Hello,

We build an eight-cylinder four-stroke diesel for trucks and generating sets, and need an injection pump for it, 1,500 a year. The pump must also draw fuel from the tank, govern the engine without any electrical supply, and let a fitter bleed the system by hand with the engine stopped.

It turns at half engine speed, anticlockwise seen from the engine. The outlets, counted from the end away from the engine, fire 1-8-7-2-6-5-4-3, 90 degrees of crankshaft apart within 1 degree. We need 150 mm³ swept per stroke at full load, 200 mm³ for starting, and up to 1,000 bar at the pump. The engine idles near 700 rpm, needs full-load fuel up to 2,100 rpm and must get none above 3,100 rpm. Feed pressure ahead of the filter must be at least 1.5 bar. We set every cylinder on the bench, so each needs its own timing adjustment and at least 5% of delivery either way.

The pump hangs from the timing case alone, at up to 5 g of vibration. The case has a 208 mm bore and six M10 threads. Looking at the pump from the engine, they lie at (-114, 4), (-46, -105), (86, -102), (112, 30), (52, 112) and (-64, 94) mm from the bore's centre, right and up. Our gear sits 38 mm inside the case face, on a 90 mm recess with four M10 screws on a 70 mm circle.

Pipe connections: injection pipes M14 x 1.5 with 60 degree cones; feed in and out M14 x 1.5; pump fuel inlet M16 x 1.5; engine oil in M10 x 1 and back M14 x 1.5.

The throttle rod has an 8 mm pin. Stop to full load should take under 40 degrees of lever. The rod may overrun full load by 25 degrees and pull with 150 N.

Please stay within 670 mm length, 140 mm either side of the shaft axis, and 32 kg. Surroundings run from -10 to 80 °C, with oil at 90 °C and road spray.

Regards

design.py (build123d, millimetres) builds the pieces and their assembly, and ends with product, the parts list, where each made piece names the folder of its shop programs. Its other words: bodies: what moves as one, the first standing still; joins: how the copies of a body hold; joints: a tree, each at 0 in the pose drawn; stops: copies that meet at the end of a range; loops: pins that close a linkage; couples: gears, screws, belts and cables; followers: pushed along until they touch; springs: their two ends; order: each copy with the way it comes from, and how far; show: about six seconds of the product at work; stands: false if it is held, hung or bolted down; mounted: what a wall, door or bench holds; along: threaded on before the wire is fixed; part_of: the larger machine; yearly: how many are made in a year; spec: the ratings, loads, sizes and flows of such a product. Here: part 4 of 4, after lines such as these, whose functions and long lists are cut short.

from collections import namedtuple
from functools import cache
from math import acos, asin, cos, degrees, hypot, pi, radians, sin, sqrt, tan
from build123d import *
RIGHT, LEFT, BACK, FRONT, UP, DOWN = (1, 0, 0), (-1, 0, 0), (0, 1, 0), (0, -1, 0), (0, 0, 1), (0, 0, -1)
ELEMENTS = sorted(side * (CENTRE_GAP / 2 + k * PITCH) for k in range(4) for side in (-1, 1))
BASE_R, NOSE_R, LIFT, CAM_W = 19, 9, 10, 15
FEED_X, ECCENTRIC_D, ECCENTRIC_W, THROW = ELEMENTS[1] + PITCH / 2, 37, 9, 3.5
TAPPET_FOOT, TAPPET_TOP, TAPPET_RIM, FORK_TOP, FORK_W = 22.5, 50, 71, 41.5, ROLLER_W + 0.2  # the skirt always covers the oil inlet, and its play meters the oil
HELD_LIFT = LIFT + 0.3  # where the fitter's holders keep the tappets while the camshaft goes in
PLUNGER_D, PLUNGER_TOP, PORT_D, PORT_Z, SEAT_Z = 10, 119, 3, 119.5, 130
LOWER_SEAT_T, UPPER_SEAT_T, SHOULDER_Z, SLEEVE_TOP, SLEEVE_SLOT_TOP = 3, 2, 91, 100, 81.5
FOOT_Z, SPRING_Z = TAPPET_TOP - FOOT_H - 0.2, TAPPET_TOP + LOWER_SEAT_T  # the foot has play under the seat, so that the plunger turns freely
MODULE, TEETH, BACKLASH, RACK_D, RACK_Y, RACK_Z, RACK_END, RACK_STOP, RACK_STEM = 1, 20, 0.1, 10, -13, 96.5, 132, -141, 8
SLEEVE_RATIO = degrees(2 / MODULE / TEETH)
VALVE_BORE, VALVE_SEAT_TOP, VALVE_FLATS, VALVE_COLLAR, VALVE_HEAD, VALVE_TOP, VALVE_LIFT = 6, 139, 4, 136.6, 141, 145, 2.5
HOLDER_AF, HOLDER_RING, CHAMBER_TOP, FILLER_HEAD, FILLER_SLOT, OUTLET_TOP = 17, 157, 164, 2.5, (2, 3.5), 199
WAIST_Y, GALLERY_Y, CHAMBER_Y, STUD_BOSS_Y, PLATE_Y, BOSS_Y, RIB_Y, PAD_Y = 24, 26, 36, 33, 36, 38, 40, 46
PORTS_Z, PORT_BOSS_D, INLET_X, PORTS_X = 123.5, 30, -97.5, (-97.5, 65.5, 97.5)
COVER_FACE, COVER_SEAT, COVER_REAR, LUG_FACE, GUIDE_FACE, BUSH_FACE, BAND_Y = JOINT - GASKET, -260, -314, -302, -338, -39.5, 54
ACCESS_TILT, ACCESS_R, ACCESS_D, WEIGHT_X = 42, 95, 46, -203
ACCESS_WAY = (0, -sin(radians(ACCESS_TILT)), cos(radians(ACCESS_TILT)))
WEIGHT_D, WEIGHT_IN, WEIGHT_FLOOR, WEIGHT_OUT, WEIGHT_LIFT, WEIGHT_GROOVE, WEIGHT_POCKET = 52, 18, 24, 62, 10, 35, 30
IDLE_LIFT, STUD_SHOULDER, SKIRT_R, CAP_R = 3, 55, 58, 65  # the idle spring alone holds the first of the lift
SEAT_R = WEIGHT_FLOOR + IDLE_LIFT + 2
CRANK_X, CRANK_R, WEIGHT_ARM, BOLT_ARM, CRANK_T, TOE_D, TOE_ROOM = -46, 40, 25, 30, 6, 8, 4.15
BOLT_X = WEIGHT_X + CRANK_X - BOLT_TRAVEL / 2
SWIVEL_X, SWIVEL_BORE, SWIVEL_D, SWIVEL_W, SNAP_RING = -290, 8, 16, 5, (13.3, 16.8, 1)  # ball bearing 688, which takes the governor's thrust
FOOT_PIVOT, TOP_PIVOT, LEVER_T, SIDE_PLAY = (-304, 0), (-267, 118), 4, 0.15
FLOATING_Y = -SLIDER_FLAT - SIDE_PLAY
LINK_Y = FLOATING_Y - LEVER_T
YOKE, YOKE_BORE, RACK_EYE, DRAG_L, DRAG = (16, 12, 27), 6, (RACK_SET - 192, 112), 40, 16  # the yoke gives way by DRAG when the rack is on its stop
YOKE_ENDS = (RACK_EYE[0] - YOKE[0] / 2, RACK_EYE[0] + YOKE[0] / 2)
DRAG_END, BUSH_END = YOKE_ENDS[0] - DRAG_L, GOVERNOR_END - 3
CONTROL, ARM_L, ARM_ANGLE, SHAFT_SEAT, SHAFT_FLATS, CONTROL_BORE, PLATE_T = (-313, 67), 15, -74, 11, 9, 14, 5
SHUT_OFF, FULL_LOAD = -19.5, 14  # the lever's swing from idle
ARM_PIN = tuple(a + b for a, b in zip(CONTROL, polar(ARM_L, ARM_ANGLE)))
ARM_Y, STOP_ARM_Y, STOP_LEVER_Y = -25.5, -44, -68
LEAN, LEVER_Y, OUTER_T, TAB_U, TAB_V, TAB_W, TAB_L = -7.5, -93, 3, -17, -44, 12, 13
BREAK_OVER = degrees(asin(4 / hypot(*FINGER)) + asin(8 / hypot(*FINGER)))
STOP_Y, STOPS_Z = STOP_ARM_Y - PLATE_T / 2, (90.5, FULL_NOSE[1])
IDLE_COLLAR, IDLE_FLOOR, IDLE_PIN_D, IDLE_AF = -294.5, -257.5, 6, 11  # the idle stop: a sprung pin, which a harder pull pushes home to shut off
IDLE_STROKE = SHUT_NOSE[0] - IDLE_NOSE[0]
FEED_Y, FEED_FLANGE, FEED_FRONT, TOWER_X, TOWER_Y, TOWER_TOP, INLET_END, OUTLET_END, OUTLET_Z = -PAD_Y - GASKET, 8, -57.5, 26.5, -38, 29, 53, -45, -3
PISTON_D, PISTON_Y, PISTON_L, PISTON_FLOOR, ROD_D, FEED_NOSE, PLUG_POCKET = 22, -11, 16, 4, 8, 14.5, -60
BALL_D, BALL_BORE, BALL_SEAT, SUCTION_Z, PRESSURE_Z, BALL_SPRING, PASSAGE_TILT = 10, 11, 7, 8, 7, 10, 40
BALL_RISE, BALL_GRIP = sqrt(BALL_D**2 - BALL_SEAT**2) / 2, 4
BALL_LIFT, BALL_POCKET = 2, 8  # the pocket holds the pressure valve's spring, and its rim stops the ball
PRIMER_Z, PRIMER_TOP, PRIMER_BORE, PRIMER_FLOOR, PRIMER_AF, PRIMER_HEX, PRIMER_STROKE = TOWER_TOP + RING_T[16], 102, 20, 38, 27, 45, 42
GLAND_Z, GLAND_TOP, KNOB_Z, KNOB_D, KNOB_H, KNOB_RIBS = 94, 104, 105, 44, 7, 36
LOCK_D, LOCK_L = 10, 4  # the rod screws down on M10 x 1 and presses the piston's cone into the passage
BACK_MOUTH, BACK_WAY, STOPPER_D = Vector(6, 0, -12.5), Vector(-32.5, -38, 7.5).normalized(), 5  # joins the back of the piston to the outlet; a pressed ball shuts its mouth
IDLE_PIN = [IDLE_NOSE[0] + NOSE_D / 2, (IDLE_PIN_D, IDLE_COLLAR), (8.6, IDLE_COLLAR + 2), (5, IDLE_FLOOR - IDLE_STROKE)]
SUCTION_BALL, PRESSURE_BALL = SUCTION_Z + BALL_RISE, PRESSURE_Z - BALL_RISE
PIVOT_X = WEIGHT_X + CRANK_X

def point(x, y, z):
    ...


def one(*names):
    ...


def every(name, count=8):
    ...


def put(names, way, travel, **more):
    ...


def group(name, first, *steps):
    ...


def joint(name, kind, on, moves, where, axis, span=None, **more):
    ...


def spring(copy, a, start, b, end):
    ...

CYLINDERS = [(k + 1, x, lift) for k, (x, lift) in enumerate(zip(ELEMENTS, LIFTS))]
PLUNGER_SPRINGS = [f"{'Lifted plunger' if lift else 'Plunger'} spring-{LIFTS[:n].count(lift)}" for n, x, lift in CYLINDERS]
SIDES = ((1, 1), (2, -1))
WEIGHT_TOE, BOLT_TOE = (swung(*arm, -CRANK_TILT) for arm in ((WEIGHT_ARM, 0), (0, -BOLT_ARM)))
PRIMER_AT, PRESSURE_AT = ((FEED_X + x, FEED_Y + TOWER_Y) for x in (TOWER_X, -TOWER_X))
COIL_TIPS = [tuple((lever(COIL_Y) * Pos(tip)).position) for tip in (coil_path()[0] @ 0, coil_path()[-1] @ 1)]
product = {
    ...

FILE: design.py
    "joins": [[*one(a, b), "weld"] for a, b in (("Lever sleeve", "Stop arm"), ("Stop lever", "Lever sleeve"), ("Finger pin", "Stop lever"))]  # TIG fillets
    + [[a, b, "press"] for a, b in [
        *((f"{a}-{n}", f"{b}-{n}") for n in range(1, 9) for a, b in (("Roller pin", "Tappet"), ("Baffle sleeve", "Barrel"))),
        *((c, "Housing-1") for c in every("Drive rivet", 2) + one("Rack bush", "Rack cap")), *((c, "Camshaft-1") for c in every("Bearing cone", 2)),
        *((c, "Governor housing-1") for c in every("Cover dowel", 2)), one("Spring post", "Stop lever"), one("Stopper ball", "Feed body"),
        one("Swivel inner ring", "Sliding bolt"), one("Swivel outer ring", "Slider"), ("Bearing cup-1", "Governor housing-1"), ("Bearing cup-2", "Mounting flange-1"),
        one("Shaft seal", "Mounting flange"), one("Shaft bush", "Governor cover"), one("Arm pin", "Control arm"), one("Primer knob", "Primer rod")]]
    + [[a, b, "snap"] for a, b in [*zip(every("E-clip", 6), every("Crank pin", 3) + every("Pivot pin", 2) + one("Sliding bolt")), one("Snap ring", "Slider")]],
    "joints": [
        joint("camshaft", "hinge", "frame", "camshaft", (0, 0, 0), RIGHT),
        joint("control", "hinge", "frame", "control", (CONTROL[0], STOP_LEVER_Y, CONTROL[1]), FRONT, [SHUT_OFF, FULL_LOAD], after={"weights": 0, "drag": 0}, holds_by="hand"),  # held by the throttle rod
        joint("break-over", "hinge", "control", "lever", (CONTROL[0], LEVER_Y, CONTROL[1]), FRONT, [0, BREAK_OVER], after={"control": FULL_LOAD, "weights": 0, "drag": 0}),
        joint("idle pin", "slide", "frame", "idle pin", (LUG_FACE, STOP_Y, STOPS_Z[0]), RIGHT, [0, IDLE_STROKE]),
        joint("weights", "slide", "camshaft", "weight 1", (WEIGHT_X, 0, WEIGHT_FLOOR), UP, [0, WEIGHT_LIFT], after={"control": FULL_LOAD, "drag": 0}, holds_by="load"),
        joint("second weight", "slide", "camshaft", "weight 2", (WEIGHT_X, 0, -WEIGHT_FLOOR), DOWN),
        *(joint(f"seat {n}", "slide", "camshaft", f"seat {n}", (WEIGHT_X, 0, side * SEAT_R), (0, 0, side), [0, WEIGHT_LIFT - IDLE_LIFT]) for n, side in SIDES),
        *(joint(f"crank {n}", "hinge", "camshaft", f"crank {n}", (PIVOT_X, 0, side * CRANK_R), (0, -side, 0)) for n, side in SIDES),
        joint("bolt", "slide", "camshaft", "bolt", (BOLT_X, 0, 0), RIGHT),
        joint("slider", "slide", "frame", "slider", (GUIDE_FACE, 0, 0), RIGHT),
        joint("floating lever", "hinge", "slider", "floating lever", (FOOT_PIVOT[0], FLOATING_Y, 0), FRONT),
        joint("link", "hinge", "floating lever", "link", (TOP_PIVOT[0], LINK_Y, TOP_PIVOT[1]), FRONT),
        joint("rack", "slide", "frame", "rack", (0, RACK_Y, RACK_Z), RIGHT),
        joint("drag", "slide", "rack", "yoke", (RACK_EYE[0], RACK_Y, RACK_Z), LEFT, [0, DRAG], after={"control": SHUT_OFF, "weights": 0}, holds_by="load"),
        *(j for n, x, lift in CYLINDERS for j in (
            joint(f"tappet {n}", "slide", "frame", f"tappet {n}", (x, 0, TAPPET_TOP), UP, [-lift, LIFT - lift]),
            joint(f"sleeve {n}", "hinge", "frame", f"sleeve {n}", (x, 0, RACK_Z), UP),
            joint(f"plunger {n}", "slide", f"sleeve {n}", f"plunger {n}", (x, 0, PORT_Z), UP, [-lift, LIFT - lift]),
            joint(f"valve {n}", "slide", "frame", f"valve {n}", (x, 0, VALVE_COLLAR), UP, [0, VALVE_LIFT], holds_by="load"),
            joint(f"cap {n}", "slide", "frame", f"cap {n}", (x, 0, OUTLET_TOP), UP, [0, 15], loose=True))),
        joint("push rod", "slide", "frame", "push rod", (FEED_X, FEED_Y, 0), FRONT, [0, 2 * THROW]),
        joint("feed piston", "slide", "frame", "feed piston", (FEED_X, FEED_Y + PISTON_Y, 0), FRONT, [0, 2 * THROW]),
        joint("pressure valve", "slide", "frame", "ball 1", (*PRESSURE_AT, PRESSURE_BALL), DOWN, [0, BALL_LIFT], holds_by="load"),
        joint("suction valve", "slide", "frame", "ball 2", (*PRIMER_AT, SUCTION_BALL), UP, [0, 2], holds_by="load"),
        joint("primer", "turn-slide", "frame", "primer", (*PRIMER_AT, GLAND_Z), UP, [0, PRIMER_STROKE], after={"primer.turn": 360 * LOCK_L}, holds_by=["Primer O-ring-1", "Primer barrel-1"]),
    ],
    "stops": [{"joint": name, "at": value, "between": one(a, b)} for name, value, a, b in (
        ("control", FULL_LOAD, "Stop arm", "Stop screw"), ("control", SHUT_OFF, "Stop arm", "Idle pin"), ("idle pin", 0, "Idle pin", "Idle screw"), ("idle pin", IDLE_STROKE, "Idle pin", "Governor cover"),
        ("drag", 0, "Rack yoke", "Rack"), ("break-over", 0, "Finger pin", "Control lever"), ("break-over", BREAK_OVER, "Finger pin", "Control lever"),
        ("weights", 0, "Flyweight", "Weight carrier"), ("seat 1", WEIGHT_LIFT - IDLE_LIFT, "Governor seat", "Spring cap"), ("pressure valve", BALL_LIFT, "Check ball", "Feed body"))],
    "loops": [
        *({"type": "slot", "between": [body, f"crank {n}"], "at": point(PIVOT_X + u, 0, side * (CRANK_R + v)), "axis": BACK, "along": along}
          for n, side in SIDES for body, (u, v), along in ((f"weight {n}", WEIGHT_TOE, RIGHT), ("bolt", BOLT_TOE, UP))),
        {"between": ["slider", "bolt"], "at": point(SWIVEL_X + SWIVEL_W / 2, 0, 0), "axis": RIGHT},  # the bolt spins in one narrow ball bearing
        {"type": "slot", "between": ["floating lever", "control"], "at": point(ARM_PIN[0], FLOATING_Y, ARM_PIN[1]), "axis": BACK, "along": UP},
        {"between": ["link", "yoke"], "at": point(RACK_EYE[0], LINK_Y, RACK_EYE[1]), "axis": BACK},
    ],
    "couples": [{"follows": f"sleeve {n}", "drive": "rack", "ratio": SLEEVE_RATIO, "between": [f"Control sleeve-{n}", "Rack-1"]} for n, *_ in CYLINDERS],
    "followers": [{"joint": name, "between": between, "toward": -1} for name, between in [  # each spring draws its plunger down by the foot, through the lower seat
        *((f"tappet {n}", [f"Roller-{n}", "Camshaft-1"]) for n, *_ in CYLINDERS), *((f"plunger {n}", [f"Plunger-{n}", f"Tappet-{n}"]) for n, *_ in CYLINDERS),
        *((f"seat {n}", [f"Governor seat-{n}", f"Flyweight-{n}"]) for n, _ in SIDES), ("push rod", one("Push rod", "Camshaft")), ("feed piston", one("Feed piston", "Push rod")),
        ("idle pin", one("Idle pin", "Stop arm"))]],
    "springs": [
        *(spring(PLUNGER_SPRINGS[n - 1], f"tappet {n}", (x, 0, SPRING_Z + lift), "frame", (x, 0, SHOULDER_Z - UPPER_SEAT_T)) for n, x, lift in CYLINDERS),
        *(spring(f"Valve spring-{n}", f"valve {n}", (x, 0, VALVE_HEAD), "frame", (x, 0, CHAMBER_TOP - FILLER_HEAD)) for n, x, _ in CYLINDERS),
        *(spring(f"Idle spring-{n}", f"weight {n}", (WEIGHT_X, 0, side * WEIGHT_FLOOR), "camshaft", (WEIGHT_X, 0, side * SKIRT_R)) for n, side in SIDES),
        *(spring(f"Governor spring-{n}", f"seat {n}", (WEIGHT_X, 0, side * SEAT_R), "camshaft", (WEIGHT_X, 0, side * CAP_R)) for n, side in SIDES),
        spring("Drag spring-1", "yoke", (YOKE_ENDS[0], RACK_Y, RACK_Z), "rack", (DRAG_END, RACK_Y, RACK_Z)),
        spring("Rack spring-1", "frame", (BUSH_END, RACK_Y, RACK_Z), "yoke", (YOKE_ENDS[1], RACK_Y, RACK_Z)),
        spring("Idle stop spring-1", "frame", (IDLE_FLOOR, STOP_Y, STOPS_Z[0]), "idle pin", (IDLE_PIN[2][1], STOP_Y, STOPS_Z[0])),
        spring("Feed spring-1", "feed piston", (FEED_X, FEED_Y + PISTON_Y - PISTON_FLOOR, 0), "frame", (FEED_X, FEED_Y + PLUG_POCKET, 0)),
        spring("Check spring-1", "frame", (*PRESSURE_AT, PRESSURE_BALL - BALL_GRIP - BALL_SPRING), "ball 1", (*PRESSURE_AT, PRESSURE_BALL - BALL_GRIP)),
        spring("Check spring-2", "ball 2", (*PRIMER_AT, SUCTION_BALL + BALL_GRIP), "frame", (*PRIMER_AT, SUCTION_BALL + BALL_GRIP + BALL_SPRING)),
        {"copy": "Torsion spring-1", "from": ["control", COIL_TIPS[0]], "to": ["lever", COIL_TIPS[1]]},
    ],
    "order": [
        {"put": ["Housing-1"]}, put("Name plate-1", FRONT, 20), put(every("Drive rivet", 2), FRONT, 20), put(every("Barrel stud", 16), UP, 30), put(every("Feed stud", 3), FRONT, 30),
        put("Rack bush-1", LEFT, 30), put("Rack-1", RIGHT, 420), put("Rack cap-1", RIGHT, 40), put(every("Timing shim"), UP, 40),
        *(group(f"element {n}", f"Barrel-{n}", put(f"Baffle sleeve-{n}", DOWN, 60), put([f"Lower O-ring-{n}"], DOWN, 40), put(f"Upper O-ring-{n}", DOWN, 70),
                *(put(f"{name}-{n}", UP, 50) for name in ("Valve seat", "Delivery valve", "Valve spring", "Filler piece", "Holder O-ring", "Valve holder"))) for n, *_ in CYLINDERS),
        *(put(f"@element {n}", UP, 130) for n, *_ in CYLINDERS), put(every("Stud spacer", 16), UP, 50), put(every("Barrel nut", 16), UP, 50),
        put(every("Control sleeve"), DOWN, 160), put(every("Upper seat"), DOWN, 160), put(PLUNGER_SPRINGS, DOWN, 160),

        *(step for n, *_ in CYLINDERS for step in (
            group(f"plunger set {n}", f"Plunger-{n}", put(f"Lower seat-{n}", BACK, 30)), put(f"@plunger set {n}", DOWN, 190),
            group(f"roller {n}", f"Roller-{n}", put(f"Roller bush-{n}", RIGHT, 20)), group(f"tappet set {n}", f"Tappet-{n}", put(f"@roller {n}", DOWN, 30), put(f"Roller pin-{n}", RIGHT, 30)), put(f"@tappet set {n}", DOWN, 120))),
        group("shaft", "Camshaft-1", put("Bearing cone-1", LEFT, 60), put("End shim-1", RIGHT, 110), put("Bearing cone-2", RIGHT, 110), put("Governor key-1", UP, 20)),
        # holders in the guide screws' holes keep the tappets up while the shaft goes in; turned, they let them down onto the cams
        put("@shaft", RIGHT, 350, aside={f"{name}-{n}": [0, 0, HELD_LIFT - lift] for n, x, lift in CYLINDERS for name in ("Tappet", "Roller", "Roller bush", "Roller pin", "Plunger", "Lower seat")}),
        put("Centre bearing-1", DOWN, 60), *(put(f"Centre {name}-{n}", (0, -side, 0), 40) for n, side in SIDES for name in ("seal", "screw")), put("Governor gasket-1", LEFT, 90),
        group("case", "Governor housing-1", put("Bearing cup-1", RIGHT, 30)), put("@case", LEFT, 90), put(every("Governor screw", 6), LEFT, 115), put("Governor screw-7", LEFT, 22),
        group("flange", "Mounting flange-1", put("Bearing cup-2", LEFT, 30), put("Shaft seal-1", RIGHT, 30), put("Flange O-ring-1", LEFT, 30), put("Pilot O-ring-1", RIGHT, 20), put(every("Flange stud", 2), LEFT, 40)),
        put("@flange", RIGHT, 130), put(every("Flange washer", 2) + every("Bolt washer", 2), LEFT, 30), put(every("Flange nut", 2), LEFT, 30), put(every("Flange bolt", 2), LEFT, 45),
        put(every("Guide screw seal"), BACK, 30), put(every("Guide screw"), BACK, 40), put("Drive key-1", UP, 20), put("Drive hub-1", RIGHT, 60), put("Drive nut-1", RIGHT, 30),
        put("Bottom gasket-1", DOWN, 20), put("Bottom cover-1", DOWN, 20), put(every("Bottom screw", 12), DOWN, 30),
        group("weights", "Weight carrier-1", *(put(f"{name}-{n}", (0, 0, side), 70) for n, side in SIDES for name in ("Weight stud", "Flyweight", "Governor seat", "Governor spring", "Idle spring", "Spring cap", "Adjusting nut"))),
        put("@weights", LEFT, 110), put("Carrier screw-1", LEFT, 100),
        group("cranks", "Slider-1", put(one("Swivel inner ring", "Swivel outer ring"), RIGHT, 20), put("Snap ring-1", RIGHT, 20), put("Sliding bolt-1", RIGHT, 30), put("E-clip-6", BACK, 20),
              put("Bell crank-1", UP, 30), put("Bell crank-2", DOWN, 30)), put("@cranks", LEFT, 60), put(every("Crank pin", 2), FRONT, 26), put(every("E-clip", 2), LEFT, 15),
        group("linkage", "Floating lever-1", put("Rack link-1", FRONT, 20), put("Pivot pin-1", FRONT, 20), put("E-clip-4", LEFT, 15), put("Rack yoke-1", BACK, 20), put("Pivot pin-2", FRONT, 20), put("E-clip-5", LEFT, 15)),
        put("Rack spring-1", LEFT, 120), put("@linkage", LEFT, 100), put("Crank pin-3", FRONT, 30), put("E-clip-3", LEFT, 15),
        *({"put": one(name), "path": [[-off, 0, 0], [0, 20, 0], [-70, 0, 0]]} for name, off in (("Drag spring", 49), ("Drag washer", 12), ("Drag nut", 12))), put("Cover gasket-1", LEFT, 110),
        group("arm", "Control arm-1", put("Arm pin-1", BACK, 20)), group("shaft with ring", "Control shaft-1", put("Shaft O-ring-1", BACK, 50)),
        group("inner lever", "Stop lever-1", put("Finger pin-1", FRONT, 40)),
        group("stop lever", "Lever sleeve-1", put("Stop arm-1", BACK, 20), put("@inner lever", FRONT, 40), put("Spring post-1", FRONT, 20)),
        group("full stop", "Stop screw-1", put("Lock nut-1", RIGHT, 20)), group("idle stop", "Idle screw-1", put("Idle nut-1", RIGHT, 20), put("Idle pin-1", RIGHT, 40), put("Idle stop spring-1", RIGHT, 40)),
        group("cover", "Governor cover-1", put("Shaft bush-1", FRONT, 40), put("@full stop", LEFT, 40), put("@idle stop", LEFT, 90), put("@arm", RIGHT, 90), put("@shaft with ring", FRONT, 60), put("Arm nut-1", BACK, 12),
              *(put(name, FRONT, 70) for name in ["@stop lever", *one("Torsion spring", "Control lever", "Lever washer", "Lever nut")])),
        {"put": ["@cover"], "path": [[0, -4.1, 0], [-110, 0, 0]]}, put(every("Cover dowel", 2), LEFT, 20),
        *({"put": every("Cover screw")[k::2], "path": [[-22, 0, 0], [0, y, 0]]} for k, y in enumerate((-80, 80))),
        put(one("Guide seal", "Rear plug seal", "Drain seal"), LEFT, 30), put(one("Guide plug", "Rear plug", "Drain screw"), LEFT, 40), put("Access seal-1", ACCESS_WAY, 30), put("Access plug-1", ACCESS_WAY, 30),
        group("gland", "Primer rod-1", put("Primer knob-1", UP, 20), put("Primer gland-1", DOWN, 70)),
        group("primer", "Primer piston-1", put("Primer O-ring-1", DOWN, 20), put("@gland", UP, 20)), group("rod with ring", "Push rod-1", put("Rod O-ring-1", FRONT, 30)),
        group("feed pump", "Feed body-1", put("Stopper ball-1", tuple(-BACK_WAY), 30), put("@rod with ring", BACK, 50), *(put(name, FRONT, 60) for name in one("Feed piston", "Feed spring", "Feed plug seal", "Feed plug")),
              *(put(name, UP, 70) for name in (["Check spring-1", "Check ball-2"], ["Check ball-1", "Check spring-2"], every("Tower seal", 2), "Valve plug-1", "Primer barrel-1", "@primer"))),
        put("Feed gasket-1", FRONT, 30), put("@feed pump", FRONT, 70), put(every("Feed nut", 3), FRONT, 65),
        put("Overflow seal-1", BACK, 20), put("Overflow valve-1", BACK, 30), put(every("Transport cap"), UP, 20),
    ],
    "show": [
        *({"move": {"primer.turn": 360 * turns, "primer.slide": lift}, "seconds": 0.4} for turns, lift in ((LOCK_L, LOCK_L), (LOCK_L, PRIMER_STROKE), (LOCK_L, LOCK_L), (0, 0))),
        *({"move": {"camshaft": turn, "control": swing, "weights": lift, "drag": 0}, "seconds": seconds, "steady": True}
          for turn, swing, lift, seconds in ((90, FULL_LOAD, 0, 0.7), (360, FULL_LOAD, 0, 1.3), (600, FULL_LOAD, WEIGHT_LIFT, 1), (660, 0, 0, 0.5), (720, SHUT_OFF, 0, 0.5), (720, 0, 0, 0.4))),
    ],
    "spec": {
        "size": [600, None, 320], "mates": [["Valve holder-1", "M14x1.5"], ["Feed body-1", "M14x1.5"]],
        "work": [{"drive": "control", "by": "hand", "out": "rack", "travel": 19, "newtons": 10}, {"drive": "camshaft", "by": "motor", "out": "plunger 2", "travel": LIFT}],
        "loads": [{"in": "Barrel-1", "bar": 1100}, {"in": "Valve holder-1", "bar": 1100}, {"in": "Feed body-1", "bar": 2.5}, {"joint": "camshaft", "newton_metres": 180}, {"joint": "control", "newtons": 200}],
        "flows": [
            {"of": "diesel", "bar": 2.5, "in": point(FEED_X + INLET_END - 3, FEED_Y + TOWER_Y, 0), "out": point(FEED_X + OUTLET_END + 3, FEED_Y + TOWER_Y, OUTLET_Z),
             "open": {"suction valve": 2, "pressure valve": 2}, "shut": {"suction valve": 0, "pressure valve": 0}},
            {"of": "diesel", "bar": 2.5, "in": point(INLET_X, 3 - BOSS_Y, PORTS_Z), "out": point(ELEMENTS[1], 0, OUTLET_TOP - 2), "open": {"valve 2": VALVE_LIFT}, "shut": {"valve 2": 0}},
        ],
    },
}
